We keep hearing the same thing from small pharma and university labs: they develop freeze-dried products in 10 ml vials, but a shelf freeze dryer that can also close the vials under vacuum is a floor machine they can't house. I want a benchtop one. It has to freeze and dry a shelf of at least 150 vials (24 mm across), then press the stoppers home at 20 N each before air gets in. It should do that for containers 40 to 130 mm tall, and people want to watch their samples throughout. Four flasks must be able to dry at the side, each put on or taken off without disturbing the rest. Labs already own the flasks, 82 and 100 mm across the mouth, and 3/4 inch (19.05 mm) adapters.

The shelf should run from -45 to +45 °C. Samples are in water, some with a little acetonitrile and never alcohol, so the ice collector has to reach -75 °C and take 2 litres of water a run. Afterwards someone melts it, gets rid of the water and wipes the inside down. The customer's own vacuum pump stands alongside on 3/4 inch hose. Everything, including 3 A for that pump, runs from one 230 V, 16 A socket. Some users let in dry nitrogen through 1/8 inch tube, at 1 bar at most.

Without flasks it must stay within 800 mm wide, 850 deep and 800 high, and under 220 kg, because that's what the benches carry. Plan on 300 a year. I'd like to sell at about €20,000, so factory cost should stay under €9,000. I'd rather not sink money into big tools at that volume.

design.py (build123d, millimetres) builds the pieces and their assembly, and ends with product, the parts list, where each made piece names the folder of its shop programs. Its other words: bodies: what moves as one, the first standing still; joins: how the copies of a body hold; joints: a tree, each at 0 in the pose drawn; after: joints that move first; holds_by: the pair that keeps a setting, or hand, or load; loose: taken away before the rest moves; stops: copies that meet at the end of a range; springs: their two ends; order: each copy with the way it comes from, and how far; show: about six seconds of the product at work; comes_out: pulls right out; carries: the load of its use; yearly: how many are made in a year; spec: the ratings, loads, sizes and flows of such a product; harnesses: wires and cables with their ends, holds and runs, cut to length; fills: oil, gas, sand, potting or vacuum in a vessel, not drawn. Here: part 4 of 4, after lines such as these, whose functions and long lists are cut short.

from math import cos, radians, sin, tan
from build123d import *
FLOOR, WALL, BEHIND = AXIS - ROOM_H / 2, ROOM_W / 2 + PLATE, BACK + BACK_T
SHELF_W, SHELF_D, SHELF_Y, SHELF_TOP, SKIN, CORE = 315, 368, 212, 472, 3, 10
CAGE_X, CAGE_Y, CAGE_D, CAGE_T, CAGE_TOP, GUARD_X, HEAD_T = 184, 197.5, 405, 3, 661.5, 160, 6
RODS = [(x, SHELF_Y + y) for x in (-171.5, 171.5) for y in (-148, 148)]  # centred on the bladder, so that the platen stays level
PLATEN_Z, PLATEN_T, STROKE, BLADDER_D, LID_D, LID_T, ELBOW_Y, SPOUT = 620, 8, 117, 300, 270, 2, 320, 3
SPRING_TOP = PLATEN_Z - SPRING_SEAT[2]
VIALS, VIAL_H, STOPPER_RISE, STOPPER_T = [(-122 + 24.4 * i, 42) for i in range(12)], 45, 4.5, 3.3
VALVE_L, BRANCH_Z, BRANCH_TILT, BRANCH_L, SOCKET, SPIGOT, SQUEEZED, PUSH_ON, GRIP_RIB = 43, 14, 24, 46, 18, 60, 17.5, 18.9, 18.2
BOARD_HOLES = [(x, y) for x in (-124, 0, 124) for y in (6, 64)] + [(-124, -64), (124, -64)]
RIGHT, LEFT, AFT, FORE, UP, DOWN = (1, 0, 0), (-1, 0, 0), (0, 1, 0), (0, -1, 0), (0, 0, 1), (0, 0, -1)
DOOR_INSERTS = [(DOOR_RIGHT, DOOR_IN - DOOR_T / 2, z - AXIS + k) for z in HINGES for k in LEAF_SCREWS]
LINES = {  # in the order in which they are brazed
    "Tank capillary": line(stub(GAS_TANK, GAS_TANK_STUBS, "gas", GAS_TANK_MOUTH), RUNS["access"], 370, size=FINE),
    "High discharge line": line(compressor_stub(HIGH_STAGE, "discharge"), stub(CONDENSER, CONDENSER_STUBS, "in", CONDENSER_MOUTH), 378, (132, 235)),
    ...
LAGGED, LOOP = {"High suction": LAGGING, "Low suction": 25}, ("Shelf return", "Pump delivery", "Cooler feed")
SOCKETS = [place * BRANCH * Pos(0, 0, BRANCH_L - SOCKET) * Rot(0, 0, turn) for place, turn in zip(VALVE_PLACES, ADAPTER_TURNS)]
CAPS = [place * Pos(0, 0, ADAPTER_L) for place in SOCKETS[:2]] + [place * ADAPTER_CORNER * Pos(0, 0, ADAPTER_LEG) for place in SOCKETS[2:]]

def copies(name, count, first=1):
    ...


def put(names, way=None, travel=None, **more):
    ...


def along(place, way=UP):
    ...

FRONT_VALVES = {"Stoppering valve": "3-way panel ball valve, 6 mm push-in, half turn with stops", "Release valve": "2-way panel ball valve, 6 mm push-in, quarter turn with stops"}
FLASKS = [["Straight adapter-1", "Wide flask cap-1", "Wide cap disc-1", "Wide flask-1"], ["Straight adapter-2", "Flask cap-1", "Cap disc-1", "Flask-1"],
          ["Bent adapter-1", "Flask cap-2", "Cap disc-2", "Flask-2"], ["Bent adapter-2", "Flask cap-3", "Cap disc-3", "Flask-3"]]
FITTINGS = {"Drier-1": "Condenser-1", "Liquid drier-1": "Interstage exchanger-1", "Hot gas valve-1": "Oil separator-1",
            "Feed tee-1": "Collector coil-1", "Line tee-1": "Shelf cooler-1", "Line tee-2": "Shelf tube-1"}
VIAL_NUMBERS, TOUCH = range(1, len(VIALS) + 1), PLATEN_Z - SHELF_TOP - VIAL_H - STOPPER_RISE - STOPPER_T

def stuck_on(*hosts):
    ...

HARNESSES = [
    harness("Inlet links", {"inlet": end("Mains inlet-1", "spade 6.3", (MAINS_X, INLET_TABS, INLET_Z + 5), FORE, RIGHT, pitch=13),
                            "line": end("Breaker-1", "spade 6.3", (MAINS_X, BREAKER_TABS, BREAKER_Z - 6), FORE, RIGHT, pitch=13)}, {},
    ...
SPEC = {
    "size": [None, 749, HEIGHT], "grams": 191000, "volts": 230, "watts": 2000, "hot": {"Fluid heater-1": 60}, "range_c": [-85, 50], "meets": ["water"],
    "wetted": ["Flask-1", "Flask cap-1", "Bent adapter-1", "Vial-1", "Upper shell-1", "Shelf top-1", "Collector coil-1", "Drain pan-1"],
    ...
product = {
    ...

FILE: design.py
    "springs": [
        *[{"copy": f"Platen spring-{k}", "from": ["cabinet", [*p, FLOOR + CAGE_T]], "to": ["platen", [*p, SPRING_TOP]]} for k, p in enumerate(RODS, 1)],
        {"copy": "Bladder-1", "from": ["cabinet", [0, SHELF_Y, CAGE_TOP - LID_T]], "to": ["platen", [0, SHELF_Y, PLATEN_Z + PLATEN_T]]}],
    "order": [
        put("Base-1"), put(copies("Foot nut", 4), DOWN, 25), *stuck_on("Base-1"), put(copies("Foot", 4), DOWN, 65),
        put(copies("Leg", 4), UP, 30), put(copies("Leg bolt", 4), UP, 20),
        put([*copies("Compressor", 2), "Expansion tank-1"], UP, 300), put(["Condenser-1", "Condenser fan-1"], UP, 300), put(copies("Plant bolt", 14), UP, 20),
        put(["Access valve-1", "Access tee-1"], AFT, 30), *[put(f"{name}-1", AFT, 30) for name in list(LINES)[:2]],
        put(["Fluid pump-1", "Fluid heater-1", "Oil separator-1", "Routing valves-1", "Interstage exchanger-1", "Shelf cooler-1"], UP, 300),
        *[put(copies("Plant bolt", 12, 15)[k::2], path=[[0, 0, 14], aside, [0, 0, 260]]) for k, aside in enumerate(([20, 0, 0], [0, 30, 0]))],
        {"group": "shelf", "steps": [
            put("Shelf bottom-1"), put([*copies("Shelf tube", 2), *copies("Shelf stud", 4)], DOWN, 20), put("Shelf core-1", UP, 20), put("Shelf top-1", UP, 20),
            put(copies("Shelf bar", 2), DOWN, 40), {"group": "stand", "steps": [put("Shelf stand-1"), put(copies("Shelf post", 4), DOWN, 140), put("Coil rest-1", LEFT, 320),
                                                                           put("Floor bar-1", DOWN, 20), put(copies("Floor bar", 2, 2), DOWN, 20)]},
            put("@stand", DOWN, 60), put(copies("Shelf nut", 4), DOWN, 20)]},
        {"group": "reservoir", "steps": [put("Reservoir bracket-1"), put("Reservoir shell-1", AFT, 20), put("Reservoir end-1", AFT, 20), put("Port boss-5", AFT, 20)]},
        {"group": "chamber", "steps": [
            put("Lower shell-1"), put("Upper shell-1", UP, 50), put("Back plate-1", AFT, 30), *[put(name, FORE, 400) for name in ("Rear rib-1", "Rib-2", "Rib-1")],
            put("Front frame-1", FORE, 50), put(copies("Hinge bracket", 2), RIGHT, 50), put(copies("Valve stub", 4), LEFT, 40),
            put(copies("Air stub", 2) + copies("Port boss", 3) + ["Port boss-6"], RIGHT, 40), put(["Port boss-4", "Vacuum pipe-1", *copies("Thermal break", 4)], AFT, 40), put("Drain stub-1", DOWN, 20),
            put(["Collector coil-1", "Bladder stub-1", "Lead saddle-1"], FORE, 560), put("@shelf", FORE, 560), put("@reservoir", AFT, 40), *stuck_on("Lower shell-1", "Upper shell-1", "Back plate-1")]},
        put("@chamber", UP, 120), put(copies("Chamber bolt", 8), AFT, 30), put(list(FITTINGS), AFT, 30), *[put(f"{name}-1", AFT, 340) for name in list(LINES)[2:]],
        put("Pressure switch-1", UP, 30), put("Pressure switch-2", path=[[0, 0, 16], [30, 0, 0], [0, 250, 0]]), put("Interstage probe-1", FORE, 20),
        *[put(f"{name} lagging-1", along=f"{name} line-1") for name in LAGGED], put("Insulation-1", in_place="poured"), put("Loop lagging-1", in_place="wound"),
        put(["Vacuum gauge-1", "Bleed valve-1", "Dump valve-1", "Relief valve-1", *copies("Hose union", 2), "Condenser seal-1"], RIGHT, 30),
        put(["Feedthrough-1", "Filler cap-1", "Hose union-3"], AFT, 40), put("Hose union-4", UP, 20),
        {"group": "electrics", "steps": [
            put("Electrics post-1"), put([*copies("Standoff", len(BOARD_HOLES)), *copies("Earth stud", 3)], RIGHT, 25), put(["Board rest-1", *copies("Earth washer", 3)], LEFT, 130),
            put(["Control board-1", *copies("Earth lug", 3)], LEFT, 130),
            put([*copies("Board screw", len(BOARD_HOLES)), *copies("Earth nut", 3)], LEFT, 20), put(["Mains inlet-1", "Pump outlet-1", "Breaker-1"], AFT, 40), *stuck_on("Electrics post-1")]},
        put("@electrics", RIGHT, 130), put(copies("Post bolt", 2), UP, 20), put(copies("Post bolt", 2, 3), AFT, 20),
        put([*copies("Temperature probe", 2), "Sample probe-1"], FORE, 430),
        {"group": "bladder", "steps": [put("Bladder lid-1"), put("Bladder elbow-1", path=[[0, 0, -2.5], [0, 0, -20]]), {"group": "folds", "steps": [put(copies("Girdle ring", 2)), put("Bladder-1", UP, 40)]}, put("@folds", DOWN, 20)]},
        {"group": "stoppering unit", "steps": [
            put("Spring guard-1"), put("Frame handle-1", LEFT, 20), put("Spring guard-2", LEFT, 20), put("Frame side-1", RIGHT, 40), put("Frame side-2", LEFT, 40),
            put(copies("Guide rod", 4), UP, 360), put(copies("Guard screw", 6), FORE, 20), put(copies("Guard screw", 6, 7), AFT, 20),
            put(copies("Platen spring", 4), UP, 360), put(copies("Seat washer", 4), UP, 60), put("Platen-1", UP, 60), put([*copies("Stop sleeve", 4), "Tilt sensor-1"], UP, 50), put("@bladder", UP, 50),
            put("Frame head-1", UP, 30), put(copies("Head screw", 4), UP, 30), put("Frame beam-1", FORE, 20), put(copies("Beam screw", 2), FORE, 20)]},
        put("@stoppering unit", FORE, 470),
        {"group": "pan", "steps": [put("Drain pan-1"), put(copies("Pan end", 2), UP, 60)]}, put("@pan", FORE, 440),
        put(copies("Vial", len(VIALS)), FORE, 90), put(copies("Stopper", len(VIALS)), path=[[0, 0, 10], [0, -90, 0]]),
        {"group": "lower panel", "steps": [
            put("Lower panel-1"), put("Sill-1", DOWN, 20), *[put([f"{name}-1", f"{name} stem-1"], AFT, 30) for name in FRONT_VALVES],
            put([*copies("Valve nut", 2), "Backfill port-1"], FORE, 30), put(["Backfill nut-1", "Air restrictor-1"], AFT, 45),
            *[step for k in (1, 2) for step in ({"group": f"knob {k}", "steps": [put(f"Front knob-{k}"), put(f"Knob clip-{k}", AFT, 10)]}, put(f"@knob {k}", FORE, 20))]]},
        {"group": "fascia", "steps": [put("Fascia-1"), put("Touch screen-1", AFT, 80), put("Control overlay-1", FORE, 20)]},
        {"group": "front", "steps": [
            put("Front panel-1"), put(copies("Panel stud", 6), AFT, 20), put("@lower panel", FORE, 60), put(copies("Sill screw", 4), DOWN, 20),
            put("@fascia", FORE, 90), put(copies("Fascia screw", 4), AFT, 30), *stuck_on("Front panel-1")]},
        put("@front", FORE, 60), *[put(copies("Panel nut", 2, k), path=[[0, 20, 0], way]) for k, way in ((1, [-110, 0, 0]), (3, [110, 0, 0]), (5, [0, 0, -40]))],
        {"group": "door", "steps": [
            put("Door-1"), put(copies("Guard tape", 2), FORE, 10), put("Door guard-1", FORE, 20), put("Door gasket-1", AFT, 20), put(copies("Door insert", len(DOOR_INSERTS)), RIGHT, 20),
            put([*copies("Hinge leaf", 2), *copies("Hinge arm", 2)], RIGHT, 20), put(copies("Door screw", len(DOOR_INSERTS)), RIGHT, 25),
            put("Latch bush-1", FORE, 45), put("Bush pin-1", FORE, 15), put("Bush nut-1", AFT, 20), put("Latch shaft-1", AFT, 65), put("Wave washer-1", FORE, 20),
            put("Latch handle-1", FORE, 25), put("Handle pin-1", LEFT, 40), put("Pawl nut-1", AFT, 25)]},
        put("@door", FORE, 70), put(copies("Hinge screw", 6), RIGHT, 30), put("Pawl-1", path=[[0, 25, 0], [-120, 0, 0]]), put("Pawl nut-2", AFT, 20),
        {"group": "cover", "steps": [put("Cover-1"), put(["Earth tab-1", "Seam strip-1"], DOWN, 30)]}, put("@cover", UP, 700), put(copies("Skirt screw", 3), LEFT, 20), put("USB socket-1", LEFT, 30),
        {"group": "right panel", "steps": [put("Right panel-1"), put("Earth tab-2", LEFT, 30)]}, put("@right panel", RIGHT, 40), put([*copies("Skirt screw", 3, 4), "Corner screw-1", *copies("Seam screw", 3)], RIGHT, 20),
        {"group": "back panel", "steps": [put("Back panel-1"), put(["Earth tab-3", "Hose grommet-1"], FORE, 20)]}, put("@back panel", AFT, 50),
        put([*copies("Back screw", 2), *copies("Flange screw", 7)], AFT, 20), put("Drain hose-1", AFT, 40), put("Drain plug-1", DOWN, 20),
        put(copies("Valve body", 4), LEFT, SPIGOT + 15), put(copies("Valve knob", 4), LEFT, 55),
        *[step for k, (adapter, cap, disc, glass) in enumerate(FLASKS) for step in (
            {"group": f"flask {k + 1}", "steps": [put(disc), put(cap, along(CAPS[k]), 30), put(adapter, along(CAPS[k], DOWN), 30), put(glass, along(CAPS[k]), 30)]},
            put(f"@flask {k + 1}", along(SOCKETS[k]), 30))],
    ],
    "harnesses": HARNESSES,
    "carries": [{"on": ["Shelf top-1"], "newtons": 50}],
    "fills": [{"in": "Reservoir shell-1", "of": "silicone oil", "litres": 0.3}],
    "spec": SPEC,
    "show": [
        {"move": {"latch": 90}, "seconds": 0.5}, {"move": {"door": 80}, "seconds": 1}, {"move": {"door": 0}, "seconds": 1}, {"move": {"latch": 0}, "seconds": 0.5},
        {"move": {"stoppering knob": 180, "valve 1": 180, "fan": 360}, "seconds": 0.7},
        {"move": {"platen": TOUCH, "fan": 1080}, "seconds": 1.2},
        {"move": {"platen": TOUCH + STOPPER_RISE, **{f"stopper {k}": -STOPPER_RISE for k in VIAL_NUMBERS}, "fan": 1320}, "seconds": 0.4},
        {"move": {"stoppering knob": 0, "platen": 0, "release knob": 90, "fan": 1800}, "seconds": 1.2}],
}
